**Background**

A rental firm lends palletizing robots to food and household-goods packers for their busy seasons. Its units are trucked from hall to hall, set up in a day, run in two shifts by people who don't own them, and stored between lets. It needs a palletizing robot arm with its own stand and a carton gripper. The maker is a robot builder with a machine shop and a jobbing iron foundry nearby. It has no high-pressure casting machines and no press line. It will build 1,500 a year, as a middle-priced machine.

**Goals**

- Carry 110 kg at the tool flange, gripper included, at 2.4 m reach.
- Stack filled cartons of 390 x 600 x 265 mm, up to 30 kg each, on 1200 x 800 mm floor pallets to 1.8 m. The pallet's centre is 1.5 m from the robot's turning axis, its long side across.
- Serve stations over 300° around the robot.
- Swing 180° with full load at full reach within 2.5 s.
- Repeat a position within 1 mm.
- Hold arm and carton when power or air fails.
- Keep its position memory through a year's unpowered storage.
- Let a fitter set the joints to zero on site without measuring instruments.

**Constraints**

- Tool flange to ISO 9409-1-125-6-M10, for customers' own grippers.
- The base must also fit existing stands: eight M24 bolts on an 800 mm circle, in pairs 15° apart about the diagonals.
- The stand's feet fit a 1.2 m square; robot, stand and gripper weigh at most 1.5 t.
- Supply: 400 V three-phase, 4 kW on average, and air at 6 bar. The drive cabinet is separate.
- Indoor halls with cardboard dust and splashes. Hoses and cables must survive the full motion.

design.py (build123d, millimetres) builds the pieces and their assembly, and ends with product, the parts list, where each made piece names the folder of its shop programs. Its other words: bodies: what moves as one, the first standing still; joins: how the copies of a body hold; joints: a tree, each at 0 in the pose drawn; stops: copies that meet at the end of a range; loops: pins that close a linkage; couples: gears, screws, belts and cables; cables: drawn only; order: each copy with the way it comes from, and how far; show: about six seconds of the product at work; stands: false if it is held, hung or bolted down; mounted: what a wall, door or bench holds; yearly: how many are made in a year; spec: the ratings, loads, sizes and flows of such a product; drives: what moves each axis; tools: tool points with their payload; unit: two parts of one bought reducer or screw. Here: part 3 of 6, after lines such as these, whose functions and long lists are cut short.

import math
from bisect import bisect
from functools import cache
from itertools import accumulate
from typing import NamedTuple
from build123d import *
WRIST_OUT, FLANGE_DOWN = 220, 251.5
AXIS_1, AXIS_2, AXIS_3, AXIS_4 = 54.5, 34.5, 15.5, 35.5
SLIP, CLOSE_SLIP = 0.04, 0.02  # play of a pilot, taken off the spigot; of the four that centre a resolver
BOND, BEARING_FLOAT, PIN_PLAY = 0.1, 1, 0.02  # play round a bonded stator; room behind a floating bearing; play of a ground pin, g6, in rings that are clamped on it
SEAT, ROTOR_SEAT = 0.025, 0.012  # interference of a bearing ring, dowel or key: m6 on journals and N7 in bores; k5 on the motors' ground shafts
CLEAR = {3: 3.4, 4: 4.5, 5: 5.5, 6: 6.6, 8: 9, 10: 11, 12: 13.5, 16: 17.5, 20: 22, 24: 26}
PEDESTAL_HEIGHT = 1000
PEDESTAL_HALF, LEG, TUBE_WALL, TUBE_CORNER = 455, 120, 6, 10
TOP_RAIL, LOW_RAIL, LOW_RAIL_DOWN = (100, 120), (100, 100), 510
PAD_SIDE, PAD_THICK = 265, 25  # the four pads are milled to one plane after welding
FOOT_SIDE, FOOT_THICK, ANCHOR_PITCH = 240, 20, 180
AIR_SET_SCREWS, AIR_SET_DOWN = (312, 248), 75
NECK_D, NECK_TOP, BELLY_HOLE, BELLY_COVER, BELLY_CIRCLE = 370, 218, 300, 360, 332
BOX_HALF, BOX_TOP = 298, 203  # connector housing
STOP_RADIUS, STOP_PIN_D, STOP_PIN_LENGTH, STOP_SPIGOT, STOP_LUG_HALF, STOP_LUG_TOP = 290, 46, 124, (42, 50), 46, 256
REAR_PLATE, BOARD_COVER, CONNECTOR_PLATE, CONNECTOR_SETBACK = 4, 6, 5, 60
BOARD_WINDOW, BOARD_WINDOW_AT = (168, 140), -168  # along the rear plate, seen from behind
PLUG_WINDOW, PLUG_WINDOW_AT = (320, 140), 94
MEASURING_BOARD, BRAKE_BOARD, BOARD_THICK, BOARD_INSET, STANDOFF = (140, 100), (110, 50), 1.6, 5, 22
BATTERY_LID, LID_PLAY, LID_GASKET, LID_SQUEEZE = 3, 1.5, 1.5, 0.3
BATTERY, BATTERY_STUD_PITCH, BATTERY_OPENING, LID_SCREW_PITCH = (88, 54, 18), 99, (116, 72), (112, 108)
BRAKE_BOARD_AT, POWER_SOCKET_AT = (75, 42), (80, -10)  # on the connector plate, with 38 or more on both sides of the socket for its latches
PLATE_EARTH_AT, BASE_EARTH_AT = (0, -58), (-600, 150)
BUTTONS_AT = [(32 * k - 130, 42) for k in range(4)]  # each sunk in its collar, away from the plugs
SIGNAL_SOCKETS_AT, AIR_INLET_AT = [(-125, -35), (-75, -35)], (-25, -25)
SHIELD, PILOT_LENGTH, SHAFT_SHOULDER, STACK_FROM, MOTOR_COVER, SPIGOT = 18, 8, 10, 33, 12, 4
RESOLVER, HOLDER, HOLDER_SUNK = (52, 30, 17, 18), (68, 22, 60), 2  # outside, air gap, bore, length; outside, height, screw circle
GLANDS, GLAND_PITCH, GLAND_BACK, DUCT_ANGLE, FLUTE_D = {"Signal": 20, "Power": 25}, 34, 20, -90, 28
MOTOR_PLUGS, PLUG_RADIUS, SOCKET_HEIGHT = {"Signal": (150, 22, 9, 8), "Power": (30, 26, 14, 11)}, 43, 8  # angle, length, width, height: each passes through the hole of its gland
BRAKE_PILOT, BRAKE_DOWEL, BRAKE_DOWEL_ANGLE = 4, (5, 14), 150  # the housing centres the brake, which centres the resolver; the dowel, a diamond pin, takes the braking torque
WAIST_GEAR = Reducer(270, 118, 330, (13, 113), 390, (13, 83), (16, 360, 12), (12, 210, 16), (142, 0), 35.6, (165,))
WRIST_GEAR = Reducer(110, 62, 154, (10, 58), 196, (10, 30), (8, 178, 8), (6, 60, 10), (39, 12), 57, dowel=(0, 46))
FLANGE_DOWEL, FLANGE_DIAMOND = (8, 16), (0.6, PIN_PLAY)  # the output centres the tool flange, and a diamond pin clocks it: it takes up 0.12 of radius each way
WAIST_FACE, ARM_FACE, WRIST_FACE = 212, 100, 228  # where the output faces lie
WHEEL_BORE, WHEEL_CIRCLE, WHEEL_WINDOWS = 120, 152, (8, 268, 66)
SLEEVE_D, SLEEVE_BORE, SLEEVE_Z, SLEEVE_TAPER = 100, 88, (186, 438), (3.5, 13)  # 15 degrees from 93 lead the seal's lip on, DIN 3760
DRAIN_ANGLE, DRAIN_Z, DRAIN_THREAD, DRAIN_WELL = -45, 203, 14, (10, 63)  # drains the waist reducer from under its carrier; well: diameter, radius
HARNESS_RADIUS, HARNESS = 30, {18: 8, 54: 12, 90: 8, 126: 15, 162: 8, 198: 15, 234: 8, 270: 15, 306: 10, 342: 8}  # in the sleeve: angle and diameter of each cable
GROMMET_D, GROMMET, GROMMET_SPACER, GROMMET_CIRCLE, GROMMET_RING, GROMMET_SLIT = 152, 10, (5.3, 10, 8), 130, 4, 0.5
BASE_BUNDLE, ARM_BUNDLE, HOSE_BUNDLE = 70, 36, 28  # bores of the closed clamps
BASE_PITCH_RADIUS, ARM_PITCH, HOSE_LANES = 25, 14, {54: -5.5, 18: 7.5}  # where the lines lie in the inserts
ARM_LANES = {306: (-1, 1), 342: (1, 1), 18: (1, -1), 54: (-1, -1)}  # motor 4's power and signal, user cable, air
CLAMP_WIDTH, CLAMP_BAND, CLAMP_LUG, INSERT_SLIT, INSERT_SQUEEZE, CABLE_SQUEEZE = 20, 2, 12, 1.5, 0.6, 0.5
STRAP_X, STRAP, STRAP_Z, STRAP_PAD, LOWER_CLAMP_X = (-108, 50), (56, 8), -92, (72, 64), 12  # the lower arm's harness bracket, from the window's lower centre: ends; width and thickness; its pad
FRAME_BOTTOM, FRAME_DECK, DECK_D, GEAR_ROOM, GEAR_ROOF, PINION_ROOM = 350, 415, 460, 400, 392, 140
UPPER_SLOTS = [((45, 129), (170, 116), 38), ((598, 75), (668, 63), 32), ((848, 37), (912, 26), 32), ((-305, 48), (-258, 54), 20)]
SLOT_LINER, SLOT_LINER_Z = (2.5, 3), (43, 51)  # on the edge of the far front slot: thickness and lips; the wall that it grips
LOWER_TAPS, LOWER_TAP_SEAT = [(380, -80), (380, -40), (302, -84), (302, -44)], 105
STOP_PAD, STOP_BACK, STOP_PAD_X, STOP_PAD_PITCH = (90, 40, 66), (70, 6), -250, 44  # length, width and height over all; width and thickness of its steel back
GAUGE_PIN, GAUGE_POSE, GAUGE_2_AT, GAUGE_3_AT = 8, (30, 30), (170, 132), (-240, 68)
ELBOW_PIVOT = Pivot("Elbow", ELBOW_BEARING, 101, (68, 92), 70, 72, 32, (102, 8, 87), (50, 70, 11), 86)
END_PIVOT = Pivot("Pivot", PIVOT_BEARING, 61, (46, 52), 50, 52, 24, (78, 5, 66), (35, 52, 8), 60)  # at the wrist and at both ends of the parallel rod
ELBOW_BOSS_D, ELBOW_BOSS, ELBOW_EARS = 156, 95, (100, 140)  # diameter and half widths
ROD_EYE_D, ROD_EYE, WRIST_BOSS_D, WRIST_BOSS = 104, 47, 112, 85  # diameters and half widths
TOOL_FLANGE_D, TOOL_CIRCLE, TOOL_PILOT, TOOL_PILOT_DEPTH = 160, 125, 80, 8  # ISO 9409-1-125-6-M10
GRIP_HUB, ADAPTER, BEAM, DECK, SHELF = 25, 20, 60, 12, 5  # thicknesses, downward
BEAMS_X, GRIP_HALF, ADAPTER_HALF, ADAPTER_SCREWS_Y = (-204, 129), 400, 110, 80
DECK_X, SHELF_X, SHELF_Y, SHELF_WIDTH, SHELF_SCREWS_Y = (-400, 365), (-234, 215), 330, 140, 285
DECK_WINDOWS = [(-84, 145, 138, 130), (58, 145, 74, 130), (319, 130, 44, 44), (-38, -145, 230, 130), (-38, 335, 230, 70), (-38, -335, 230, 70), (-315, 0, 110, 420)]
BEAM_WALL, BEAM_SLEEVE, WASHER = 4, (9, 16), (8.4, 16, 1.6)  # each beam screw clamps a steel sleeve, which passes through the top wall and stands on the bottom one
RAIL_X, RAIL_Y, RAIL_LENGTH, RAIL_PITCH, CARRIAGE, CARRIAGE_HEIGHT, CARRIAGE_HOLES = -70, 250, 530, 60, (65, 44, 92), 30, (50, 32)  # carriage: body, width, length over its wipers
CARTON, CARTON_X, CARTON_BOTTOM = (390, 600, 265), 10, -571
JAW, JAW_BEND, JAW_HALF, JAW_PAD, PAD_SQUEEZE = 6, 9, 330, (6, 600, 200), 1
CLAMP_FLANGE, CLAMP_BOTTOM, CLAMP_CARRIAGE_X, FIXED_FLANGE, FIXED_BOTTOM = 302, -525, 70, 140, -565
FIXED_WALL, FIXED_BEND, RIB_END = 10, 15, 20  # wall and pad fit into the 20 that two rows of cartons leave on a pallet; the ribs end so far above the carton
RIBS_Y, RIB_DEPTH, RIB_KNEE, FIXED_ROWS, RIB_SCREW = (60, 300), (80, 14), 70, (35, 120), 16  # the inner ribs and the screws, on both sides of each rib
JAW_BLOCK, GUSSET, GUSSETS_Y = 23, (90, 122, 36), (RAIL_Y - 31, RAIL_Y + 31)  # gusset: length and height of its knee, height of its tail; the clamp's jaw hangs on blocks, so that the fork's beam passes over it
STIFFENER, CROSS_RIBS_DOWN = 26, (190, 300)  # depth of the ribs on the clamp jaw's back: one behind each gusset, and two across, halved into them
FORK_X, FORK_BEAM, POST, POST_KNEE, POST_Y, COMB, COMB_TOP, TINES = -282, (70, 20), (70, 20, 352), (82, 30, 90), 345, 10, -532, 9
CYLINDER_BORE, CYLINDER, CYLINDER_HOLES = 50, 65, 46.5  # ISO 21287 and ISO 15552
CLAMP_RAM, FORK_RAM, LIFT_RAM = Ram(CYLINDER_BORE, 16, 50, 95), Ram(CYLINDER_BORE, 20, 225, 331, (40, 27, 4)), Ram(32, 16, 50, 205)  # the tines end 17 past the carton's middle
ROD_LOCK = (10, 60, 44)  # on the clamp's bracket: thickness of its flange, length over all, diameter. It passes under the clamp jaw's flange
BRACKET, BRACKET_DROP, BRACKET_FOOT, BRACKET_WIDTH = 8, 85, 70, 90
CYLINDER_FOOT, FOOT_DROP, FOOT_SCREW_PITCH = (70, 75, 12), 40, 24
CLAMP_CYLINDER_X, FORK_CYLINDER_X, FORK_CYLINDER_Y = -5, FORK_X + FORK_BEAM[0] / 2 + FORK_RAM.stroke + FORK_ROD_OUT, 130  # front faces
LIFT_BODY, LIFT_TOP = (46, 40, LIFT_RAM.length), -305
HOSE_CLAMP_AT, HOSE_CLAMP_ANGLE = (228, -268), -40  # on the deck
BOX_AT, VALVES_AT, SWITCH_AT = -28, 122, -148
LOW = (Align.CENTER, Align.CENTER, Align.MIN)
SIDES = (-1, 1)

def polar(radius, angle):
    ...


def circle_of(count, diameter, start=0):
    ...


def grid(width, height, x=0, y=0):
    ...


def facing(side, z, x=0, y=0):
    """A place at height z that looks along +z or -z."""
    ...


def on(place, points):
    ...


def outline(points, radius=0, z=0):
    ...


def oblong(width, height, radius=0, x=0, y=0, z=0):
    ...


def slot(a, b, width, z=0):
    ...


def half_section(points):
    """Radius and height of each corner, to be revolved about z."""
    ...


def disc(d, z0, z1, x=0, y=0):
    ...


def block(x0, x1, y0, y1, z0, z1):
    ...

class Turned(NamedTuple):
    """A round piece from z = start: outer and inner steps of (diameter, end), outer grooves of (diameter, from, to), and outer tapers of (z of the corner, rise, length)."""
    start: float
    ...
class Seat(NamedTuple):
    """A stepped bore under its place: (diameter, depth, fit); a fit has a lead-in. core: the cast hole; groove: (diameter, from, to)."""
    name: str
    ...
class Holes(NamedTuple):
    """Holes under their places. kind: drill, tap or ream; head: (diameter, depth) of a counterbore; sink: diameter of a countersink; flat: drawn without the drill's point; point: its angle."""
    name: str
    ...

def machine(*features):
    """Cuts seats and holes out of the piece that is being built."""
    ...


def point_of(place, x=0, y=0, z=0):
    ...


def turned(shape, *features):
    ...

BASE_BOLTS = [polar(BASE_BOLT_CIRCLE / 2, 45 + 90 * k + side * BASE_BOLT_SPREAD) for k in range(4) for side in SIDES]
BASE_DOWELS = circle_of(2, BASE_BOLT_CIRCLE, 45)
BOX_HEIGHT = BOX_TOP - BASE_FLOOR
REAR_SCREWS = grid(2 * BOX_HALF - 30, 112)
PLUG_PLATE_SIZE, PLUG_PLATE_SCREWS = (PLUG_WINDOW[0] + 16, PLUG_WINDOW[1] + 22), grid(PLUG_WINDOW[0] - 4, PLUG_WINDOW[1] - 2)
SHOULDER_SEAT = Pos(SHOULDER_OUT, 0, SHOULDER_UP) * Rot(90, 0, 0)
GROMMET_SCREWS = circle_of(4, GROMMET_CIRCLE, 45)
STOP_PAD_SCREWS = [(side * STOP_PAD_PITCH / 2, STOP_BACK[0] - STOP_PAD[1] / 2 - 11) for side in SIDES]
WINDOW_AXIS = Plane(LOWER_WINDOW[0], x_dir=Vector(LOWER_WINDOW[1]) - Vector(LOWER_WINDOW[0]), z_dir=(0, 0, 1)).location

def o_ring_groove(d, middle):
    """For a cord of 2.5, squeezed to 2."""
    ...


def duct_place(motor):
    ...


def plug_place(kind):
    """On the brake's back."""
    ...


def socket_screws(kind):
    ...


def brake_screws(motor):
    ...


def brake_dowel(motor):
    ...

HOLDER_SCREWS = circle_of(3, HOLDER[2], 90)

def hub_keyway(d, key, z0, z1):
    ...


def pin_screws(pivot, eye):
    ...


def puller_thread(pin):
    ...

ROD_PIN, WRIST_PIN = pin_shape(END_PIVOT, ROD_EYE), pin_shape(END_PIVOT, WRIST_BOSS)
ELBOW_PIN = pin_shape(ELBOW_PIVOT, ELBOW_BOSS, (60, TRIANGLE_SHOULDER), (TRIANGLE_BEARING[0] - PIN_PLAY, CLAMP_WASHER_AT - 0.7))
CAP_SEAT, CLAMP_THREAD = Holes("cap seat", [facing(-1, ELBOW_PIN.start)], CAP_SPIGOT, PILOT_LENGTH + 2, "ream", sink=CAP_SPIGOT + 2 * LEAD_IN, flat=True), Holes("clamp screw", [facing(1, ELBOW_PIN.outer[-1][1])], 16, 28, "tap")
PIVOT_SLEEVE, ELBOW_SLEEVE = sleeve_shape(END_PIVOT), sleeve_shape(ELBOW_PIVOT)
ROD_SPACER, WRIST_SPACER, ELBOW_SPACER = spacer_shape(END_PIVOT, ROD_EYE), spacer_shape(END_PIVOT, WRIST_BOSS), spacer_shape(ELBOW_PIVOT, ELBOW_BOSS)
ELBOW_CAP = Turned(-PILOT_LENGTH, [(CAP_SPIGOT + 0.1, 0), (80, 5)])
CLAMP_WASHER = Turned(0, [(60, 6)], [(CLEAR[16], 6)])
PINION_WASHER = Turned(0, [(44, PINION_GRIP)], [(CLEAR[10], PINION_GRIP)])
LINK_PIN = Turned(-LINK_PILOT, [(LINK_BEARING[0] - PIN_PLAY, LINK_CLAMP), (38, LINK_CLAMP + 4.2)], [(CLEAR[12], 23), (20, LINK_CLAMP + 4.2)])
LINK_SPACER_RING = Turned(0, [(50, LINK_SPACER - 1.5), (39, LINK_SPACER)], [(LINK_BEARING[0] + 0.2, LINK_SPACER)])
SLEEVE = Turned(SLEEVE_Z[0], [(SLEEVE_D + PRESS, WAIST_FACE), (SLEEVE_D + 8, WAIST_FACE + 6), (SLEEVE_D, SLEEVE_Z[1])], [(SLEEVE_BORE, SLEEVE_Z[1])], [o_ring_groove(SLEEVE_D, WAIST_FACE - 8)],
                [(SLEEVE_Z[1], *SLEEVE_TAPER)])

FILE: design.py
STOP_PIN, STOP_PIN_THREAD = Turned(-STOP_PIN_LENGTH, [(STOP_PIN_D, 0), (STOP_SPIGOT[0] - SLIP, STOP_SPIGOT[1])]), Holes("retaining screw", [facing(1, STOP_SPIGOT[1])], 12, 22, "tap")
FLANGE_THICK = FLANGE_DOWN - WRIST_FACE
TOOL_FLANGE = Turned(0, [(TOOL_FLANGE_D, FLANGE_THICK + 5)], [(TOOL_PILOT, TOOL_PILOT_DEPTH), (24, FLANGE_THICK), (WRIST_GEAR.output, FLANGE_THICK + 5)])
TOOL_SCREWS, TOOL_DOWEL, DOWEL_CLEAR = circle_of(6, TOOL_CIRCLE, 30), (TOOL_CIRCLE / 2, 0), 10.1
TOOL_FLANGE_HOLES = [Holes("tool screws", on(facing(-1, 0), TOOL_SCREWS), 10, 18, "tap"), Holes("dowel", [facing(-1, 0, *TOOL_DOWEL)], 10, 12, "ream"),
                     Holes("reducer screws", on(facing(-1, TOOL_PILOT_DEPTH), circle_of(*WRIST_GEAR.output_bolts[:2])), CLEAR[10], FLANGE_THICK - TOOL_PILOT_DEPTH, through=True, head=(17.5, 10)),
                     Holes("reducer dowel", [facing(1, FLANGE_THICK, *WRIST_GEAR.dowel)], FLANGE_DOWEL[0] - SEAT, FLANGE_DOWEL[1] / 2, "ream", flat=True),
                     Holes("gauge hole", [Pos(-TOOL_FLANGE_D / 2, 0, 14) * Rot(0, -90, 0)], GAUGE_PIN, 10, "ream", flat=True)]
GRIPPER_HUB = Turned(-GRIP_HUB - 5, [(TOOL_PILOT - SLIP, -GRIP_HUB), (TOOL_FLANGE_D, 0), (TOOL_PILOT - SLIP, 5)], [(56, 5)])
GRIPPER_HUB_HOLES = [Holes("screws", on(Pos(), TOOL_SCREWS), CLEAR[10], GRIP_HUB, through=True), Holes("dowel", [Pos(*TOOL_DOWEL)], DOWEL_CLEAR, GRIP_HUB, through=True)]


def make_elbow_pin():
    return turned(ELBOW_PIN, pin_screws(ELBOW_PIVOT, ELBOW_BOSS), CAP_SEAT, CLAMP_THREAD)


def make_elbow_sleeve():
    return turned(ELBOW_SLEEVE)


def make_elbow_spacer():
    return turned(ELBOW_SPACER)


def make_elbow_cap():
    return turned(ELBOW_CAP)


def make_clamp_washer():
    return turned(CLAMP_WASHER)


def make_pinion_washer():
    return turned(PINION_WASHER)


def make_rod_pin():
    return turned(ROD_PIN, pin_screws(END_PIVOT, ROD_EYE), puller_thread(ROD_PIN))


def make_wrist_pin():
    return turned(WRIST_PIN, pin_screws(END_PIVOT, WRIST_BOSS))


def make_pivot_sleeve():
    return turned(PIVOT_SLEEVE)


def make_rod_spacer():
    return turned(ROD_SPACER)


def make_wrist_spacer():
    return turned(WRIST_SPACER)


def make_link_pin():
    return turned(LINK_PIN)


def make_link_spacer():
    return turned(LINK_SPACER_RING)


def make_cable_sleeve():
    return turned(SLEEVE)


def make_stop_pin():
    return turned(STOP_PIN, STOP_PIN_THREAD)


def make_tool_flange():
    return turned(TOOL_FLANGE, *TOOL_FLANGE_HOLES)


def make_gripper_hub():
    return turned(GRIPPER_HUB, *GRIPPER_HUB_HOLES)


# ================================================================ plates, bent sheet and sections
class Plate(NamedTuple):
    """Cut from sheet, on z = 0: its outline, what is cut out of it, and what is drilled afterwards."""
    thick: float
    shape: Face
    cutouts: list = ()
    holes: list = ()


class Angle(NamedTuple):
    """Bent once: the foot lies on z = 0 and runs along +x, the leg stands on x = 0. Holes: (diameter, x or z, y).
    notch: (y, width, x, z), cut in from the foot's edge as far as x, or with x = 0 on up the leg to z."""
    thick: float
    radius: float
    foot: float
    leg: float
    width: float
    foot_holes: list
    leg_holes: list
    notch: tuple = ()


def rounds(d, points):
    return [Face(Wire.make_circle(d / 2, Plane((x, y, 0)))) for x, y in points]


def tapped(name, points, d, thick, fine=0):
    return Holes(name, on(facing(1, thick), points), d, thick, "tap", True, fine=fine)


def plate(sheet):
    with BuildPart() as piece:
        extrude(sheet.shape, sheet.thick)
        for cutout in sheet.cutouts:
            extrude(cutout, sheet.thick, dir=(0, 0, 1), mode=Mode.SUBTRACT)
        machine(*sheet.holes)
    return piece.part


def bent(angle):
    t, r = angle.thick, angle.radius
    with BuildPart() as piece:
        with BuildSketch(Plane.XZ) as side:
            Polygon((0, 0), (angle.foot, 0), (angle.foot, t), (t, t), (t, angle.leg), (0, angle.leg), align=None)
            fillet(side.vertices().sort_by_distance((t, t, 0))[0], r)
            fillet(side.vertices().sort_by_distance((0, 0, 0))[0], r + t)
        extrude(amount=angle.width / 2, both=True)
        add([disc(d, 0, t, x, y) for d, x, y in angle.foot_holes], mode=Mode.SUBTRACT)
        for d, z, y in angle.leg_holes:
            add(Plane.YZ * disc(d, 0, t, y, z), mode=Mode.SUBTRACT)
        if angle.notch:
            y, width, x, z = angle.notch
            add(block(x, angle.foot, y - width / 2, y + width / 2, 0, z), mode=Mode.SUBTRACT)
    return piece.part


def board_holes(size, x=0, y=0):
    return grid(size[0] - 2 * BOARD_INSET, size[1] - 2 * BOARD_INSET, x, y)


def grommet_plan():
    """Slit from the rim to each hole, so that the finished harness is laid in from the side."""
    with BuildSketch() as plan:
        Circle(GROMMET_D / 2)
        for angle, d in HARNESS.items():
            with Locations(Rot(0, 0, angle) * Pos(HARNESS_RADIUS, 0)):
                Circle((d - CABLE_SQUEEZE) / 2, mode=Mode.SUBTRACT)
                Rectangle(GROMMET_D / 2, GROMMET_SLIT, align=(Align.MIN, Align.CENTER), mode=Mode.SUBTRACT)
    return plan.face()


def standoff_holes(thick, *board):
    return Holes("standoffs", on(facing(1, thick), board_holes(*board)), 4.2, thick, through=True)


BOARD_COVER_SCREWS = grid(BOARD_WINDOW[0] - 2, BOARD_WINDOW[1] - 2)
POWER_SOCKET_SCREWS = grid(103, 32, *POWER_SOCKET_AT)  # housing size 16B
LID_SCREWS, BATTERY_STUDS = grid(*LID_SCREW_PITCH), circle_of(2, BATTERY_STUD_PITCH)
LID_PLAN = oblong(BOARD_WINDOW[0] - 2 * LID_PLAY, BOARD_WINDOW[1] - 2 * LID_PLAY, 26 - LID_PLAY)
REAR_WINDOWS = [oblong(*BOARD_WINDOW, 26, BOARD_WINDOW_AT), oblong(*PLUG_WINDOW, 26, PLUG_WINDOW_AT)]
REAR_SHEET = Plate(REAR_PLATE, oblong(2 * BOX_HALF - 6, BOX_HEIGHT, 8),
                   [*REAR_WINDOWS, *rounds(CLEAR[6], REAR_SCREWS + [(x + BOARD_WINDOW_AT, y) for x, y in BOARD_COVER_SCREWS] + [(x + PLUG_WINDOW_AT, y) for x, y in PLUG_PLATE_SCREWS])])
BOARD_COVER_SHEET = Plate(BOARD_COVER, oblong(BOARD_WINDOW[0] + 18, BOARD_WINDOW[1] + 18, 6), [oblong(*BATTERY_OPENING, 8)],
                          [standoff_holes(BOARD_COVER, MEASURING_BOARD), tapped("screws", BOARD_COVER_SCREWS, 6, BOARD_COVER), tapped("lid screws", LID_SCREWS, 4, BOARD_COVER)])
BATTERY_LID_SHEET = Plate(BATTERY_LID, LID_PLAN, [], [Holes("screws", on(facing(1, BATTERY_LID), LID_SCREWS), CLEAR[4], BATTERY_LID, through=True, sink=9),
                                                      Holes("studs", on(facing(1, BATTERY_LID), BATTERY_STUDS), 3, BATTERY_LID, through=True)])
LID_GASKET_SHEET = Plate(LID_GASKET, LID_PLAN, [oblong(*BATTERY_OPENING, 8), *rounds(CLEAR[4], LID_SCREWS)])
CONNECTOR_SHEET = Plate(CONNECTOR_PLATE, oblong(*PLUG_PLATE_SIZE, 8),
                        [oblong(82, 35, 3, *POWER_SOCKET_AT), *rounds(CLEAR[6], PLUG_PLATE_SCREWS)],
                        [standoff_holes(CONNECTOR_PLATE, BRAKE_BOARD, *BRAKE_BOARD_AT), tapped("earth screw", [PLATE_EARTH_AT], 5, CONNECTOR_PLATE),
                         tapped("socket screws", POWER_SOCKET_SCREWS, 4, CONNECTOR_PLATE), tapped("buttons", BUTTONS_AT, 16, CONNECTOR_PLATE, 1),
                         tapped("signal sockets and air inlet", [*SIGNAL_SOCKETS_AT, AIR_INLET_AT], 20, CONNECTOR_PLATE, 1.5)])
BELLY_SHEET = Plate(3, *rounds(BELLY_COVER, [(0, 0)]), rounds(CLEAR[6], circle_of(6, BELLY_CIRCLE)))
GROMMET_SHEET = Plate(GROMMET, grommet_plan(), rounds(GROMMET_SPACER[1] - 0.3, GROMMET_SCREWS))
GROMMET_RING_SHEET = Plate(GROMMET_RING, *rounds(GROMMET_D, [(0, 0)]), rounds(SLEEVE_BORE, [(0, 0)]) + rounds(CLEAR[5], GROMMET_SCREWS))
STRAP_SHEET = Plate(STRAP[1], oblong(STRAP_X[1] - STRAP_X[0], STRAP[0], 6, sum(STRAP_X) / 2), [],
                    [tapped("screws and clamp", [*(point_of(WINDOW_AXIS.inverse(), *p)[:2] for p in LOWER_TAPS[:2]), (LOWER_CLAMP_X, 0)], 8, STRAP[1])])
MEASURING_PCB, BRAKE_PCB = (Plate(BOARD_THICK, oblong(*size), rounds(3.2, board_holes(size))) for size in (MEASURING_BOARD, BRAKE_BOARD))

LEG_AT = PEDESTAL_HALF - LEG / 2
LEG_LENGTH, RAIL_SPAN = PEDESTAL_HEIGHT - PAD_THICK - FOOT_THICK, 2 * (PEDESTAL_HALF - LEG)
PAD_SHEET = Plate(PAD_THICK, oblong(PAD_SIDE + 8, PAD_SIDE + 8, 10, *[PEDESTAL_HALF + 4 - PAD_SIDE / 2] * 2), [],
                  [tapped("foot bolts", BASE_BOLTS[:2], 24, PAD_THICK), Holes("locating pin", [facing(1, PAD_THICK, *BASE_DOWELS[0])], 20 - SEAT, PAD_THICK, "ream", True)])
FOOT_SHEET = Plate(FOOT_THICK, oblong(FOOT_SIDE, FOOT_SIDE, 15), rounds(CLEAR[20], [(0, 0), *grid(ANCHOR_PITCH, ANCHOR_PITCH)]))
AIR_RAIL_HOLES = Holes("air set", [Pos(-y, -TOP_RAIL[0] / 2, TOP_RAIL[1] / 2 - AIR_SET_DOWN) * Rot(90, 0, 0) for y in AIR_SET_SCREWS], 6, TUBE_WALL, "tap", True)

BEAM_TOP = -GRIP_HUB - ADAPTER
DECK_UNDER = BEAM_TOP - BEAM - DECK
SLIDE_UNDER = DECK_UNDER - CARRIAGE_HEIGHT
FORK_UNDER, CLAMP_TOP = SLIDE_UNDER - FORK_BEAM[1], SLIDE_UNDER - JAW_BLOCK
CLAMP_X = CARTON_X - CARTON[0] / 2 + PAD_SQUEEZE - JAW_PAD[0] - JAW
FIXED_X = CARTON_X + CARTON[0] / 2 - PAD_SQUEEZE + JAW_PAD[0]
LIFT_Y = POST_Y + POST[1] / 2 + LIFT_BODY[1] / 2
ADAPTER_SCREWS, SHELF_SCREWS = ([(x, side * y) for x in BEAMS_X for side in SIDES] for y in (ADAPTER_SCREWS_Y, SHELF_SCREWS_Y))
RAIL_HOLES = [RAIL_PITCH * k for k in range(-4, 5)]
RAIL_SCREWS = [(RAIL_X + x, side * RAIL_Y) for side in SIDES for x in RAIL_HOLES]
FIXED_SCREWS = [(FIXED_X + x, side * (y + way * RIB_SCREW)) for x, ways in zip(FIXED_ROWS, (SIDES, [-1])) for side in SIDES for y in RIBS_Y for way in ways]
BRACKET_SCREWS = [(45, -22), (45, 22)]

FEET_X = FORK_CYLINDER_X - CYLINDER_FOOT[2] / 2, FORK_CYLINDER_X + FORK_RAM.length + CYLINDER_FOOT[2] / 2
FOOT_SCREWS = [(x, FORK_CYLINDER_Y + side * FOOT_SCREW_PITCH / 2) for x in FEET_X for side in SIDES]
LIFT_SCREWS = grid(32, 150)
SHELF_UNITS = ((BOX_AT, 150), (VALVES_AT, 138), (SWITCH_AT, 56))
UNIT_Y, UNIT_LUG = -358, 50


def carriage_screws(x):
    return [p for side in SIDES for p in grid(*CARRIAGE_HOLES, x, side * RAIL_Y)]


def lug_screws(x, width, y=UNIT_Y):
    return [(x + side * (width / 2 - 10), y + UNIT_LUG) for side in SIDES]


def comb_plan():
    spine, rear, tip, half = 26, -68, 84, 8
    edge = lambda x0, x1: [p for k in range(TINES) for y in [70 * (k - TINES // 2)] for p in ((x0, y - half), (x1, y - half), (x1, y + half), (x0, y + half))]
    end = LIFT_Y + 20
    return outline([(spine, -end), *edge(spine, tip), (spine, end), (-spine, end), *edge(-spine, rear)[::-1], (-spine, -end)], 4)


def rib_plan(bend, foot, height, *edge):
    """edge: its free corners, from the end of the foot to the end of the leg."""
    return outline([(bend + 3, 0), (foot, 0), *edge, (0, height), (0, bend + 3)])


def halved_rib(start, end, crossings, edge):
    """Stands on x = 0 and runs along y, its ends sniped; notched half through from that edge at each crossing."""
    plan = outline([(0, start), (JAW, start), (STIFFENER, start + 30), (STIFFENER, end - 30), (JAW, end), (0, end)])
    return (plan - [oblong(STIFFENER + 0.4, JAW + 0.2, 0, edge, y) for y in crossings]).face()


def fork_beam_plan():
    """Each end reaches over the knee of its post."""
    half, (inner, end) = FORK_BEAM[0] / 2, (POST_Y + side * 13 for side in SIDES)
    side = [(half, inner - 25), (POST_KNEE[0], inner), (POST_KNEE[0], end), (-half, end)]
    return outline([*side, *((x, -y) for x, y in side[::-1])], 5)


def post_plan():
    half, (reach, nose, knee) = POST[0] / 2, POST_KNEE
    return outline([(-half, 0), (reach, 0), (reach, -nose), (half, -knee), (half, -POST[2]), (-half, -POST[2])])


def edge_taps(name, xs, y, thick, d, depth):
    return Holes(name, [Pos(x, y, thick / 2) * Rot(-90, 0, 0) for x in xs], d, depth, "tap")


ADAPTER_SHEET = Plate(ADAPTER, oblong(BEAMS_X[1] - BEAMS_X[0] + BEAM, 2 * ADAPTER_HALF, 12, sum(BEAMS_X) / 2), rounds(TOOL_PILOT - 4, [(0, 0)]),
                      [Holes("beam screws", on(facing(1, ADAPTER), ADAPTER_SCREWS), CLEAR[8], ADAPTER, through=True), Holes("flange screws", on(facing(1, ADAPTER), TOOL_SCREWS), CLEAR[10], ADAPTER, through=True),
                       Holes("dowel", [facing(1, ADAPTER, *TOOL_DOWEL)], DOWEL_CLEAR, ADAPTER, through=True), Seat("pilot", facing(1, ADAPTER), [(TOOL_PILOT, 6, True)], TOOL_PILOT - 4)])
DECK_SHEET = Plate(DECK, oblong(DECK_X[1] - DECK_X[0], 2 * GRIP_HALF, 10, sum(DECK_X) / 2), [oblong(w, h, 20, x, y) for x, y, w, h in DECK_WINDOWS],
                   [Holes("beam screws", on(facing(1, DECK), ADAPTER_SCREWS + SHELF_SCREWS), CLEAR[8], DECK, through=True),
                    tapped("jaw, hose clamp and bracket", FIXED_SCREWS + [HOSE_CLAMP_AT] + [(CLAMP_CYLINDER_X - BRACKET + x, y) for x, y in BRACKET_SCREWS], 8, DECK),
                    Holes("rails and cylinder feet", on(facing(1, DECK), RAIL_SCREWS + FOOT_SCREWS), CLEAR[6], DECK, through=True, head=(11, 6.5))])
SHELF_SHEET = Plate(SHELF, oblong(SHELF_X[1] - SHELF_X[0], SHELF_WIDTH, 8, sum(SHELF_X) / 2, -SHELF_Y), rounds(CLEAR[8], SHELF_SCREWS[::2]),
                    [tapped("valves, box and switch", [p for unit in SHELF_UNITS for p in lug_screws(*unit)], 5, SHELF)])
POST_SCREWS_X = (-20, 62)
POST_SCREWS = [(x, side * POST_Y) for side in SIDES for x in POST_SCREWS_X]
FORK_BEAM_SHEET = Plate(FORK_BEAM[1], fork_beam_plan(), [],
                        [Holes("carriage screws", on(facing(-1, 0), carriage_screws(0)), CLEAR[5], FORK_BEAM[1], through=True, head=(10, 6)),
                         Holes("post screws", on(facing(-1, 0), POST_SCREWS), CLEAR[8], FORK_BEAM[1], through=True),
                         Holes("rod screw", [Pos(FORK_BEAM[0] / 2, FORK_CYLINDER_Y, FORK_BEAM[1] / 2) * Rot(0, 90, 0)], CLEAR[10], FORK_BEAM[0], through=True)])
POST_SHEET = Plate(POST[1], post_plan(), [], [edge_taps("beam screws", POST_SCREWS_X, 0, POST[1], 8, 23),
                                              tapped("cylinder screws", [(x, y + LIFT_TOP - LIFT_BODY[2] / 2 - FORK_UNDER) for x, y in LIFT_SCREWS], 6, POST[1])])
CYLINDER_FOOT_SHEET = Plate(CYLINDER_FOOT[2], oblong(*CYLINDER_FOOT[:2], 3, 0, FOOT_DROP - CYLINDER_FOOT[1] / 2), rounds(FORK_RAM.collars[0], [(0, 0)]),
                            [Holes("cylinder screws", on(facing(1, CYLINDER_FOOT[2]), grid(CYLINDER_HOLES, CYLINDER_HOLES)), CLEAR[8], CYLINDER_FOOT[2], through=True),
                             edge_taps("deck screws", [side * FOOT_SCREW_PITCH / 2 for side in SIDES], FOOT_DROP, CYLINDER_FOOT[2], 6, 13)])
JAW_BLOCK_SHEET = Plate(JAW_BLOCK, oblong(*CARRIAGE[:2]), [], [Holes("screws", on(facing(1, JAW_BLOCK), grid(*CARRIAGE_HOLES)), CLEAR[5], JAW_BLOCK, through=True)])
COMB_SCREWS = [(0, side * LIFT_Y) for side in SIDES]
COMB_SHEET = Plate(COMB, comb_plan(), rounds(CLEAR[10], COMB_SCREWS))
RIB_FOOT, RIB_HEIGHT, GUSSET_FOOT = FIXED_FLANGE - FIXED_WALL - 4, DECK_UNDER - FIXED_WALL - CARTON_BOTTOM - CARTON[2] - RIB_END, CLAMP_FLANGE - JAW - 4
RIB_SHEET = Plate(JAW, rib_plan(FIXED_BEND, RIB_FOOT, RIB_HEIGHT, (RIB_FOOT, 14), (RIB_DEPTH[0], RIB_KNEE), (RIB_DEPTH[1], RIB_HEIGHT)))
GUSSET_SHEET = Plate(JAW, rib_plan(JAW_BEND, GUSSET_FOOT, GUSSET[1], (GUSSET_FOOT, 14), (GUSSET_FOOT - CARRIAGE[0], GUSSET[2]), GUSSET[::2], (14, GUSSET[1])))
STIFFENER_SHEET = Plate(JAW, halved_rib(JAW_BEND + JAW, CLAMP_TOP - CLAMP_BOTTOM - 4, CROSS_RIBS_DOWN, STIFFENER))
CROSS_RIB_SHEET = Plate(JAW, halved_rib(4 - JAW_HALF, JAW_HALF - 4, [side * y for y in GUSSETS_Y for side in SIDES], 0))
JAW_PAD_SHEET = Plate(JAW_PAD[0], oblong(*JAW_PAD[1:], 10))
CLAMP_JAW = Angle(JAW, JAW_BEND, CLAMP_FLANGE, CLAMP_TOP - CLAMP_BOTTOM, 2 * JAW_HALF, [(6, *p) for p in carriage_screws(CLAMP_CARRIAGE_X - CLAMP_X)],
                  [(CLEAR[10], BRACKET_DROP + CLAMP_TOP - DECK_UNDER, 0)], (0, 2 * GUSSETS_Y[0] - 26, 130, JAW))
FIXED_JAW = Angle(FIXED_WALL, FIXED_BEND, FIXED_FLANGE, DECK_UNDER - FIXED_BOTTOM, 2 * JAW_HALF, [(CLEAR[8], x - FIXED_X, y) for x, y in FIXED_SCREWS], [], (-FORK_CYLINDER_Y, CYLINDER + 10, 0, 2 * FOOT_DROP))
CYLINDER_BRACKET = Angle(BRACKET, 1.5 * BRACKET, BRACKET_FOOT, BRACKET_DROP + 38, BRACKET_WIDTH, [(CLEAR[8], *p) for p in BRACKET_SCREWS],
                         [(CLAMP_RAM.rod + 6, BRACKET_DROP, 0), *((CLEAR[8], *p) for p in grid(CYLINDER_HOLES, CYLINDER_HOLES, BRACKET_DROP))])
BEAM_SCREWS = [facing(1, BEAM / 2, 0, side * y) for y in (ADAPTER_SCREWS_Y, SHELF_SCREWS_Y) for side in SIDES]
BEAM_HOLES = [Holes("screws", BEAM_SCREWS, CLEAR[8], BEAM, through=True), Holes("sleeves", BEAM_SCREWS, BEAM_SLEEVE[1] + 0.5, BEAM_WALL, through=True)]
BEAM_QUARTER = [(30, 13.5), (29.5, 14), (17, 14), (17, 23), (29.5, 23), (30, 23.5), (30, 27), (27, 30)]  # the die breaks the lips of each groove
BEAM_SIDE = [*((a, -b) for a, b in BEAM_QUARTER[::-1]), *BEAM_QUARTER]
BEAM_INSIDE = BEAM / 2 - BEAM_WALL
BEAM_CORE = [(9, -BEAM_INSIDE), (9, -9), (BEAM_INSIDE, -9), (BEAM_INSIDE, 9), (9, 9), (9, BEAM_INSIDE)]
BEAM_OUTLINE, BEAM_HOLLOW = ([*half, *((-a, -b) for a, b in half)] for half in (BEAM_SIDE, BEAM_CORE))


def vent(size):
    return Holes("vent", [facing(-1, -size[1] / 2)], 6, TUBE_WALL, through=True)


def box_tube(size, length, *holes):
    with BuildPart() as tube:
        with BuildSketch(Plane.YZ):
            RectangleRounded(*size, TUBE_CORNER)
            offset(amount=-TUBE_WALL, mode=Mode.SUBTRACT)
        extrude(amount=length / 2, both=True)
        machine(*holes)
    return tube.part


def make_pedestal_leg():
    return box_tube((LEG, LEG), LEG_LENGTH)


def make_pedestal_top_rail():
    return box_tube(TOP_RAIL, RAIL_SPAN, vent(TOP_RAIL))


def make_pedestal_rear_rail():
    return box_tube(TOP_RAIL, RAIL_SPAN, vent(TOP_RAIL), AIR_RAIL_HOLES)


def make_pedestal_low_rail():
    return box_tube(LOW_RAIL, RAIL_SPAN, vent(LOW_RAIL))


def make_gripper_beam():
    with BuildPart() as beam:
        with BuildSketch(Plane.XZ):
            Polygon(*BEAM_OUTLINE, align=None)
            Polygon(*BEAM_HOLLOW, align=None, mode=Mode.SUBTRACT)
        extrude(amount=GRIP_HALF, both=True)
        machine(*BEAM_HOLES)
    return beam.part


def make_beam_sleeve():
    return ring(*BEAM_SLEEVE, BEAM - BEAM_WALL)


def make_fork_post():
    return plate(POST_SHEET)


def make_cylinder_foot():
    return plate(CYLINDER_FOOT_SHEET)


def make_jaw_block():
    return plate(JAW_BLOCK_SHEET)


def make_rear_plate():
    return plate(REAR_SHEET)


def make_harness_grommet():
    return plate(GROMMET_SHEET)


def make_harness_bracket():
    return plate(STRAP_SHEET)


def clamp_insert(bundle, lanes):
    """lanes: the place of each of the harness's lines."""
    with BuildPart() as insert:
        with BuildSketch():
            Circle((bundle + INSERT_SQUEEZE) / 2)
            for line, (x, y) in lanes.items():
                with Locations(Pos(x, y) * Rot(0, 0, math.degrees(math.atan2(y, x)))):
                    Circle((HARNESS[line] - CABLE_SQUEEZE) / 2, mode=Mode.SUBTRACT)
                    Rectangle(bundle / 2, INSERT_SLIT, align=(Align.MIN, Align.CENTER), mode=Mode.SUBTRACT)
        extrude(amount=CLAMP_WIDTH / 2, both=True)
    return insert.part


def make_base_clamp_insert():
    return clamp_insert(BASE_BUNDLE, {angle: polar(BASE_PITCH_RADIUS, angle + 90) for angle in HARNESS})


def make_arm_clamp_insert():
    return clamp_insert(ARM_BUNDLE, {line: (-a * ARM_PITCH / 2, b * ARM_PITCH / 2) for line, (a, b) in ARM_LANES.items()})


def make_gripper_clamp_insert():
    return clamp_insert(HOSE_BUNDLE, {line: (y, 0) for line, y in HOSE_LANES.items()})


def make_grommet_ring():
    return plate(GROMMET_RING_SHEET)


def make_board_cover():
    return plate(BOARD_COVER_SHEET)


def make_battery_lid():
    return plate(BATTERY_LID_SHEET)


def make_lid_gasket():
    return plate(LID_GASKET_SHEET)


def make_connector_plate():
    return plate(CONNECTOR_SHEET)


def make_belly_cover():
    return plate(BELLY_SHEET)


def make_measuring_board():
    return plate(MEASURING_PCB)


def make_brake_board():
    return plate(BRAKE_PCB)


def make_pedestal_pad():
    return plate(PAD_SHEET)


def make_pedestal_foot():
    return plate(FOOT_SHEET)


def make_gripper_adapter():
    return plate(ADAPTER_SHEET)


def make_gripper_deck():
    return plate(DECK_SHEET)


def make_valve_shelf():
    return plate(SHELF_SHEET)


def make_fork_beam():
    return plate(FORK_BEAM_SHEET)


def make_fork_comb():
    return plate(COMB_SHEET)


def make_jaw_rib():
    return plate(RIB_SHEET)


def make_jaw_gusset():
    return plate(GUSSET_SHEET)


def make_jaw_stiffener():
    return plate(STIFFENER_SHEET)


def make_jaw_cross_rib():
    return plate(CROSS_RIB_SHEET)


def make_jaw_pad():
    return plate(JAW_PAD_SHEET)


def make_clamp_jaw():
    return bent(CLAMP_JAW)


def make_fixed_jaw():
    return bent(FIXED_JAW)


def make_cylinder_bracket():
    return bent(CYLINDER_BRACKET)


# ================================================================ bought parts
SOCKET_HEADS = {3: (5.5, 2.5), 4: (7, 3), 5: (8.5, 4), 6: (10, 5), 8: (13, 6), 10: (16, 8), 12: (18, 10), 16: (24, 14), 24: (36, 19)}


def hexagon(across, z=0):
    return outline(circle_of(6, across / math.cos(math.pi / 6)), z=z)


def cap_screw(d, length):
    head, socket = SOCKET_HEADS[d]
    with BuildPart() as screw:
        revolve(half_section([(0, -length), (0.42 * d, -length), (d / 2, 0.08 * d - length), (d / 2, 0), (head / 2, 0), (head / 2, 0.9 * d), (head / 2 - 0.1 * d, d), (0, d)]), Axis.Z)
        extrude(hexagon(socket, d), -0.55 * d, mode=Mode.SUBTRACT)
    return screw.part


def countersunk_screw(d, length):
    with BuildPart() as screw:
        revolve(half_section([(0, -length), (d / 2, -length), (d / 2, -0.62 * d), (1.12 * d, 0), (0, 0)]), Axis.Z)
        extrude(hexagon(2.5), -0.44 * d, mode=Mode.SUBTRACT)
    return screw.part


def hex_nut(d, across, height):
    with BuildPart() as nut:
        extrude(hexagon(across), 0.6 * height)
        Cylinder(across / 2 - 0.3, height, align=LOW)
        Cylinder(d / 2, height, align=LOW, mode=Mode.SUBTRACT)
    return nut.part


def ring(bore, outside, z1, z0=0):
    with BuildPart() as piece:
        add(disc(outside, z0, z1))
        if bore:
            add(disc(bore, z0, z1), mode=Mode.SUBTRACT)
    return piece.part


def dowel(d, length):
    return turned(Turned(0, [(d, length)]))


def diamond_pin(d, length, seat, tip, play=0, press=0):
    """Its head, above the seat, is relieved along x, toward the round pin or pilot, and so takes up the error in their pitch."""
    relief = (tip / 2, -0.55 * d), (0.4 * d, 0), (tip / 2, 0.55 * d), (0.6 * d, 0.55 * d), (0.6 * d, -0.55 * d)
    with BuildPart() as pin:
        add(dowel(d + press, length))
        if play:
            add(ring(d - play, d + 1, length, seat), mode=Mode.SUBTRACT)
        for side in SIDES:
            extrude(outline([(side * x, y) for x, y in relief], z=seat), length - seat, mode=Mode.SUBTRACT)
    return pin.part


def lock_nut(pivot):
    thread, outside, height = pivot.nut
    with BuildPart() as nut:
        add(ring(thread, outside, height))
        with PolarLocations(outside / 2, 4):
            Box(4, 5, height, align=LOW, mode=Mode.SUBTRACT)
    return nut.part


def parallel_key(key):
    width, height, length, _ = key
    with BuildPart() as piece:
        extrude(slot(((width - length) / 2, 0), ((length - width) / 2, 0), width), height)
    return piece.part


def face_ring(bore):
    with BuildPart() as piece:
        Torus((bore + 2.5) / 2, 1.25)
    return piece.part


def o_ring(seat):
    return face_ring(seat - 4)


def lip_seal(bore, outside, width):
    with BuildPart() as seal:
        revolve(half_section([(bore / 2, 0), (outside / 2, 0), (outside / 2, width), (outside / 2 - 2, width), (outside / 2 - 2, 2), (bore / 2 + 2, 2), (bore / 2 + 2, width - 1), (bore / 2, width - 1)]), Axis.Z)
    return seal.part


def end_cover(d, width):
    with BuildPart() as cover:
        Cylinder(d / 2, width, align=LOW)
        Cylinder(d / 2 - 2, width - 1.5, align=LOW, mode=Mode.SUBTRACT)
    return cover.part


def circlip(bore, groove, thick):
    with BuildPart() as clip:
        add(ring(bore - 8, groove, thick))
        add(block(0, groove, -5, 5, 0, thick), mode=Mode.SUBTRACT)
    return clip.part


def ball_ring(size, inner):
    """The inner ring is drawn with its balls as one band, which runs in the outer ring's groove."""
    bore, outside, width = size
    play, wall = 0.04 * inner, (outside - bore) / 2
    rim, groove, back = bore / 2 + 0.32 * wall - play, bore / 2 + 0.8 * wall - play, (bore if inner else outside) / 2
    z0, z1 = width / 4 + play, 3 * width / 4 - play
    with BuildPart() as piece:
        revolve(half_section([(back, 0), (rim, 0), (rim, z0), (groove, z0), (groove, z1), (rim, z1), (rim, width), (back, width)]), Axis.Z)
    return piece.part


def taper_ring(size, inner):
    """The outer ring's back lies on z = 0; the inner ring is drawn with its rollers as one cone."""
    bore, outside, width, cone, cup = size
    race = lambda z: outside / 2 - 0.1 * (outside - bore) - 0.25 * (cup - z)
    corners = ([(bore / 2, width - cone), (bore / 2 + 3, width - cone), (bore / 2 + 3, 3), (race(3) - 0.04, 3), (race(cup) - 0.04, cup), (bore / 2 + 7, width), (bore / 2, width)] if inner
               else [(race(0), 0), (outside / 2, 0), (outside / 2, cup), (race(cup), cup)])
    with BuildPart() as piece:
        revolve(half_section(corners), Axis.Z)
    return piece.part


def stator(motor):
    outside, bore, stack = motor.stator
    with BuildPart() as piece:
        add([ring(bore, outside, STACK_FROM + stack, STACK_FROM), ring(bore + 4, outside - 9, STACK_FROM + stack + 8, STACK_FROM - 9)])
    return piece.part


def rotor(motor):
    return ring(motor.rotor_seat, motor.stator[1] - 1.4, motor.stations[0], STACK_FROM)


BRAKE_THREADS = Holes("holder and socket screws", on(Pos(0, 0, -HOLDER_SUNK), HOLDER_SCREWS) + [p for kind in MOTOR_PLUGS for p in on(plug_place(kind), socket_screws(kind))], 3, 8, "tap")


def brake_threads(motor):
    return BRAKE_THREADS._replace(places=[Pos(0, 0, motor.brake[1]) * p for p in BRAKE_THREADS.places])


def brake_body(motor):
    """Friction flange, armature and coil, round the disc."""
    outside, length, circle, screw, bore = motor.brake
    with BuildPart() as piece:
        add(ring(bore + 19, outside - CLOSE_SLIP, length))
        add(disc(BRAKE_DOWEL[0] + PIN_PLAY, 0, BRAKE_DOWEL[1] / 2 + 1, *brake_dowel(motor)), mode=Mode.SUBTRACT)
        add([disc(circle - 2 * screw - 8, 6, 16.2), *(disc(CLEAR[screw], 0, length, *p) for p in brake_screws(motor))], mode=Mode.SUBTRACT)
        extrude(slot(duct_place(motor), polar(outside, DUCT_ANGLE), 14), length, mode=Mode.SUBTRACT)
        add(disc(HOLDER[0], length - HOLDER_SUNK, length), mode=Mode.SUBTRACT)
        machine(brake_threads(motor))
    return piece.part


def brake_disc(motor):
    _, _, circle, screw, bore = motor.brake
    with BuildPart() as piece:
        add([ring(bore, bore + 17, 28), ring(bore, circle - 2 * screw - 10, 16.1, 6.1)])
        add(hub_keyway(bore, motor.brake_key, 0, 28), mode=Mode.SUBTRACT)
    return piece.part


def plug_nose(kind, play):
    """One corner is cut off, as a key."""
    x, y = (size / 2 - 1.5 - play for size in MOTOR_PLUGS[kind][1:3])
    return outline([(-x, -y), (x, -y), (x, y - 2), (x - 2, y), (-x, y)], z=SOCKET_HEIGHT)


def motor_socket(kind):
    _, length, width, _ = MOTOR_PLUGS[kind]
    with BuildPart() as socket:
        extrude(oblong(length, width, 1.5), SOCKET_HEIGHT)
        extrude(oblong(length + 14, 7, 2), 2)
        extrude(plug_nose(kind, 0), -6.2, mode=Mode.SUBTRACT)
        add([disc(CLEAR[3], 0, 2, *p) for p in socket_screws(kind)], mode=Mode.SUBTRACT)
    return socket.part


def motor_plug(kind):
    _, length, width, height = MOTOR_PLUGS[kind]
    with BuildPart() as plug:
        extrude(oblong(length, width, 1.5, z=SOCKET_HEIGHT), height)
        extrude(plug_nose(kind, 0.02), -6)
    return plug.part


def reducer_layout(gear):
    """Section of the main bearings, and where the seal and the two bearings begin."""
    t = round(gear.output / 15)
    return t, gear.body_z[0], gear.body_z[0] + t, gear.body_z[1] - 1.5 * t


def reducer_case(gear, start=0, sunk=0):
    t, low, first, second = reducer_layout(gear)
    count, circle, bolt = gear.case_bolts
    groove, z0, z1 = o_ring_groove(gear.body, gear.body_z[1] - 4)
    with BuildPart() as case:
        add([ring(gear.output + 2 * t, gear.body - SLIP, *gear.body_z[::-1]), ring(gear.body - 6, gear.flange, *gear.flange_z[::-1]), ring(gear.output + t, gear.body - 6, second, first + t)])
        add(ring(groove, gear.body + 1, z1, z0), mode=Mode.SUBTRACT)
        machine(Holes("screws", on(facing(-1, gear.flange_z[0]), circle_of(count, circle, start)), CLEAR[bolt], gear.flange_z[1] - gear.flange_z[0], through=True, head=(20, sunk) * bool(sunk)))
    return case.part


def output_threads(gear):
    return Holes("output screws", on(facing(-1, 0), circle_of(*gear.output_bolts[:2])), gear.output_bolts[2], 2 * gear.output_bolts[2], "tap")


def reducer_carrier(gear, through=False):
    """The output carrier, with the eccentric shafts and the two cycloid discs that it holds."""
    t, low, first, second = reducer_layout(gear)
    count, circle, bolt = gear.output_bolts
    with BuildPart() as carrier:
        Cylinder((gear.output - SLIP) / 2, gear.length, align=LOW)
        middle = (first + t + second) / 2
        add([disc(gear.output + t - 1, first + t + 1, middle - 0.5), disc(gear.output + t - 1, middle + 0.5, second - 1)])
        if not gear.hollow[1]:
            add(disc(INPUT_RIM[0] + 1, INPUT_RIM[1] - 0.05, INPUT_RIM[2] + 0.05), mode=Mode.SUBTRACT)
            # the oil's ways from the discs and the lower bearing to the hollow, which run through the eccentric shafts' bearings
            way = half_section([(gear.hollow[0] / 2 - 5, 5), (gear.output / 2, first - 1), (gear.output / 2, first + 9), (gear.hollow[0] / 2 - 5, 15)])
            add([Solid.revolve(way, 6, Axis.Z).rotate(Axis.Z, DRAIN_ANGLE - 3 + 120 * k) for k in range(3)], mode=Mode.SUBTRACT)
        add([disc(gear.hollow[0], gear.hollow[1], gear.length), *(ring(gear.output - t, gear.output + 1, z + t + 0.05, z - 0.05) for z in (first, second))], mode=Mode.SUBTRACT)
        for bore in gear.face_rings:
            add(ring(bore - 0.8, bore + 5.8, 2), mode=Mode.SUBTRACT)
        if gear.dowel:
            add(disc(8 + PIN_PLAY, 0, 10, *gear.dowel), mode=Mode.SUBTRACT)
        machine(Holes("screws", on(facing(1, gear.length), circle_of(count, circle)), CLEAR[bolt], gear.length, through=True, head=(26, 17)) if through else output_threads(gear))
    return carrier.part


def reducer_bearing(gear):
    t = reducer_layout(gear)[0]
    return ring(gear.output - t + 0.1, gear.output + 2 * t, t)


def reducer_seal(gear):
    t = reducer_layout(gear)[0]
    return lip_seal(gear.output, gear.output + 2 * t, t - 1)


def input_gear(motor, gear, length):
    d, deep, screw = motor.end
    with BuildPart() as piece:
        revolve(Turned(-length, [(gear.hollow[0] - 3, -SHAFT_SHOULDER)], [(CLEAR[screw], -SHAFT_SHOULDER - deep - 1), (d + 0.02, -SHAFT_SHOULDER)]).sketch(), Axis.Z)
        add(hub_keyway(d, motor.key, -SHAFT_SHOULDER - deep, 0), mode=Mode.SUBTRACT)
    return piece.part


INPUT_TOP, INPUT_RIM = FRAME_BOTTOM - WAIST_FACE, (164, 86, 108)  # the rim of the first stage: diameter, from, to
INPUT_THREADS = Holes("gear screws", on(facing(1, INPUT_TOP), circle_of(6, WHEEL_CIRCLE)), 8, 18, "tap", True)


def input_sleeve():
    hollow = WAIST_GEAR.hollow[0]
    return turned(Turned(20, [(hollow - 0.1, INPUT_RIM[1]), INPUT_RIM[::2], (hollow - 0.1, WAIST_GEAR.length + 0.1), (hollow + 4, INPUT_TOP - 18), (180, INPUT_TOP), (WHEEL_BORE - SLIP, INPUT_TOP + 12)], [(SLEEVE_D + 4, INPUT_TOP + 12)]), INPUT_THREADS)


def screw_in(thread, length, across, height, top, bore=0):
    """A gland, socket, button or fitting: its thread points to -z, its hexagon stands on z = 0."""
    with BuildPart() as piece:
        revolve(Turned(-length, [(thread, 0), (top, height)], [(bore, height)] * bool(bore)).sketch(), Axis.Z)
        extrude(hexagon(across), min(6, height / 3))
        if bore:
            Cylinder(bore / 2, height, align=LOW, mode=Mode.SUBTRACT)
    return piece.part


def oil_plug(length, socket, *steps):
    with BuildPart() as plug:
        revolve(Turned(-length, steps).sketch(), Axis.Z)
        extrude(hexagon(socket, steps[-1][1]), -length / 2, mode=Mode.SUBTRACT)
    return plug.part


def harness_clamp(bundle, reach):
    """Two half rings round x, on a stud that points to -z: hinged on one side, and drawn shut on the other by a screw whose head looks along +z."""
    rim, half = bundle / 2 + CLAMP_BAND, CLAMP_WIDTH / 2
    with BuildPart() as clamp:
        add([Plane.YZ * disc(2 * rim, -half, half), Plane.YZ * disc(6, -half, half, -rim - 1), block(-half, half, 0, rim + CLAMP_LUG, -3.5, 3.5), disc(8, -reach, 0)])
        extrude(hexagon(13), -bundle / 2 - 14)
        add([Plane.YZ * disc(bundle, -half, half), block(-half, half, 0, rim + CLAMP_LUG, -1.5, 1.5)], mode=Mode.SUBTRACT)
        with Locations((0, rim + CLAMP_LUG / 2, 3.5)):
            add(cap_screw(6, 12))
    return clamp.part


def slot_liner():
    (*ends, width), (thick, lips), (inner, outer) = UPPER_SLOTS[2], SLOT_LINER, SLOT_LINER_Z
    with BuildPart() as liner:
        extrude(slot(*ends, width, inner), outer - inner)
        for z in (inner - thick, outer):
            extrude(slot(*ends, width + 2 * lips, z), thick)
        extrude(slot(*ends, width - 2 * thick, inner - thick), outer - inner + 2 * thick, mode=Mode.SUBTRACT)
        fillet(liner.edges(Select.LAST).filter_by(Plane.XY), 2)
    return liner.part


def ring_terminal():
    with BuildPart() as lug:
        add([disc(9.5, 0, 1), block(0, 10, -2.5, 2.5, 0, 1), Plane.YZ * disc(6.7, 8.3, 21.8, 0, 3.5)])
        add(disc(5.3, 0, 1), mode=Mode.SUBTRACT)
    return lug.part


def buffer(d, height, thread, stud):
    with BuildPart() as piece:
        Cylinder(d / 2, height, align=LOW)
        fillet(piece.edges().sort_by(Axis.Z)[-1], d / 5)
        add(disc(thread, -stud, 0))
    return piece.part


def stop_pad():
    length, width, height = STOP_PAD
    with BuildPart() as piece:
        extrude(oblong(length, STOP_BACK[0], 3, 0, (STOP_BACK[0] - width) / 2), STOP_BACK[1])
        extrude(oblong(length, width, 3), height)
        machine(Holes("screws", on(facing(1, STOP_BACK[1]), STOP_PAD_SCREWS), CLEAR[8], STOP_BACK[1], through=True))
    return piece.part


def power_socket():
    with BuildPart() as socket:
        extrude(oblong(114, 43, 4), 5)
        extrude(oblong(92, 43, 6), 29)
        extrude(oblong(80, 34, 3), -20)
        extrude(oblong(82, 34, 3, z=29), -14, mode=Mode.SUBTRACT)
        add([disc(CLEAR[4], 0, 5, *p) for p in grid(103, 32)], mode=Mode.SUBTRACT)
    return socket.part


def release_button():
    with BuildPart() as button:
        add(screw_in(16, 20, 24, 12, 23))
        add(ring(12, 19, 12, 6) + disc(19, 9, 12), mode=Mode.SUBTRACT)
    return button.part


def battery():
    with BuildPart() as pack:
        extrude(oblong(BATTERY_STUD_PITCH + 10, 16, 4), 2)
        extrude(oblong(*BATTERY[:2], 8), BATTERY[2])
        add([disc(CLEAR[3], 0, 2, *p) for p in BATTERY_STUDS], mode=Mode.SUBTRACT)
    return pack.part


AIR_MODULES, AIR_AXIS, AIR_OUT = (-397, -334, -281), -52, 36  # filter, regulator, shut-off valve; the ports' height and distance
BOWL_SEAT, KNOB_SEAT = (Pos(x, AIR_AXIS + side * 27, AIR_OUT + 1) * Rot(-90 * side, 0, 0) for x, side in zip(AIR_MODULES[::2], SIDES))
BOWL_THREAD = Holes("bowl", [BOWL_SEAT], 36, 13, "tap", True, fine=1.5)


def air_set():
    """On the pedestal's rail: x along it, y up, z out."""
    with BuildPart() as unit:
        add(block(-330, -236, AIR_AXIS - 10, 12, 0, 4))
        for x, width in zip(AIR_MODULES, (60, 54, 44)):
            extrude(oblong(width, 54, 6, x, AIR_AXIS, 12), 50)
        add([block(-330, -262, AIR_AXIS - 10, AIR_AXIS + 20, 4, 12), Plane.YZ * disc(22, -452, -218, AIR_AXIS, AIR_OUT)])
        add([Plane.ZX * disc(d, AIR_AXIS + y0, AIR_AXIS + y1, AIR_OUT, x) for x, d, y0, y1 in ((AIR_MODULES[1], 44, -76, 40), (AIR_MODULES[2], 20, -60, 0), (AIR_MODULES[0] + 14, 18, 0, 56), (-446, 19, -30, 0), (-224, 19, -30, 0))])
        add(disc(40, 62, 74, AIR_MODULES[1], AIR_AXIS))  # gauge
        add([disc(CLEAR[6], 0, 4, -y) for y in AIR_SET_SCREWS], mode=Mode.SUBTRACT)
        machine(BOWL_THREAD, Holes("knob stem", [KNOB_SEAT], 10, 10, through=True))
    return unit.part


def rounded_cap(d, height, stem):
    with BuildPart() as piece:
        Cylinder(d / 2, height, align=LOW)
        fillet(piece.edges().sort_by(Axis.Z)[-1], 7)
        add(disc(stem, -10, 0))
    return piece.part


def guide_section(play):
    half = [(10, -1 * bool(play)), (10, 7), (7.3, 9), (7.3, 11), (10, 13), (10, 17.5 + play)]
    return Plane.YZ * outline([(y + play, z) for y, z in half] + [(-y - play, z) for y, z in half[::-1]])


def guide_rail():
    with BuildPart() as rail:
        extrude(guide_section(0), RAIL_LENGTH / 2, both=True)
        machine(RAIL_THREADS)
    return rail.part


RAIL_THREADS = Holes("screws", [facing(-1, 0, x) for x in RAIL_HOLES], 6, 12, "tap")
CARRIAGE_THREADS = Holes("screws", on(facing(1, CARRIAGE_HEIGHT), grid(*CARRIAGE_HOLES)), 5, 7.5, "tap")
ROD_THREAD = Holes("rod end", [Pos()], 10, 24, "tap")
PISTON, GLAND_LENGTH, LIFT_GUIDE, END_CAP, FITTING = 15, 20, 60, 36, 16
LIFT_PORTS = (175, 77)


def carriage():
    length, width, overall = CARRIAGE
    with BuildPart() as piece:
        extrude(oblong(length, width, z=4.6), CARRIAGE_HEIGHT - 4.6)
        extrude(oblong(overall, width - 2, z=5), CARRIAGE_HEIGHT - 6)
        extrude(guide_section(0.05), overall, both=True, mode=Mode.SUBTRACT)
        machine(CARRIAGE_THREADS)
    return piece.part


def cylinder_ports(ram):
    return -END_CAP / 2, END_CAP / 2 - ram.length


def cylinder_threads(ram):
    return Holes("screws", [p for end in (Pos(), facing(-1, -ram.length)) for p in on(end, grid(CYLINDER_HOLES, CYLINDER_HOLES))], 8, 16, "tap")

def cylinder_body(ram):
    """The front face lies on z = 0; the rod comes out along +z, and the fittings point to -y."""
    with BuildPart() as piece:
        extrude(oblong(CYLINDER - 4, CYLINDER - 4, 9), -ram.length)
        for z in (0, END_CAP - ram.length):
            extrude(oblong(CYLINDER, CYLINDER, 7, z=z), -END_CAP)
        add([Plane.ZX * disc(14, -CYLINDER / 2 - FITTING, 2 - CYLINDER / 2, z) for z in cylinder_ports(ram)])
        if ram.collars:
            d, front, rear = ram.collars
            add(disc(d - 0.16, -ram.length - rear, front))  # d11
        add([disc(ram.bore, -GLAND_LENGTH - ram.stroke - PISTON, -GLAND_LENGTH), disc(ram.rod + 0.1, -GLAND_LENGTH, END_CAP)], mode=Mode.SUBTRACT)
        machine(cylinder_threads(ram))
    return piece.part


def piston_rod(ram, length):
    """The rod's end lies on z = 0."""
    return turned(Turned(-length - PISTON, [(ram.bore - 0.1, -length), (ram.rod, 0)]), ROD_THREAD)


def lift_body():
    """It stands on z = 0; the rod comes out below."""
    with BuildPart() as piece:
        extrude(oblong(*LIFT_BODY[:2], 2), LIFT_BODY[2])
        add([Plane.YZ * disc(14, -LIFT_BODY[0] / 2 - 22, -20, 0, z) for z in LIFT_PORTS])
        add([disc(LIFT_RAM.bore, LIFT_GUIDE, LIFT_GUIDE + LIFT_RAM.stroke + PISTON), disc(LIFT_RAM.rod + 0.1, 0, LIFT_GUIDE),
             *(Plane.XZ * disc(CLEAR[6], -30, 30, x, z + LIFT_BODY[2] / 2) for x, z in LIFT_SCREWS)], mode=Mode.SUBTRACT)
    return piece.part


def rod_lock():
    """It stands on z = 0, round the clamp's rod. A spring closes it, and the air supply holds it open."""
    flange, length, d = ROD_LOCK
    with BuildPart() as piece:
        extrude(oblong(CYLINDER - 4, CYLINDER - 4, 9), flange)
        add([disc(d, 0, length), Plane.ZX * disc(9, -CYLINDER / 2 - FITTING, -20, flange / 2)])
        add([disc(CLAMP_RAM.rod + 0.1, 0, length), *(disc(CLEAR[8], 0, flange, *p) for p in grid(CYLINDER_HOLES, CYLINDER_HOLES))], mode=Mode.SUBTRACT)
    return piece.part


def shelf_unit(width, height):
    """A box with a lug along its back."""
    with BuildPart() as piece:
        extrude(oblong(width, 80, 6), height)
        fillet(piece.edges().group_by(Axis.Z)[-1], 2)
        extrude(oblong(width, 30, 3, 0, UNIT_LUG - 7), 5)
        add([disc(CLEAR[5], 0, 5, *p) for p in lug_screws(0, width, 0)], mode=Mode.SUBTRACT)
    return piece.part


def terminal_box():
    """Its lid faces away from the lug."""
    width, height = SHELF_UNITS[0][1], 66
    with BuildPart() as piece:
        add(shelf_unit(width, height))
        extrude(Plane.XZ.offset(40) * oblong(width - 14, height - 12, 5, 0, height / 2), 2)
    return piece.part


def valve():
    with BuildPart() as piece:
        extrude(oblong(34, 76, 3), 34)
        extrude(oblong(26, 30, 3, 0, -20), 52)
    return piece.part


BASE = Pos(0, 0, PEDESTAL_HEIGHT) * Rot(0, 0, 90)
FRAME = BASE * Rot(0, 0, AXIS_1)
SHOULDER = FRAME * SHOULDER_SEAT
LOWER = SHOULDER * Rot(0, 0, 90 - AXIS_2)
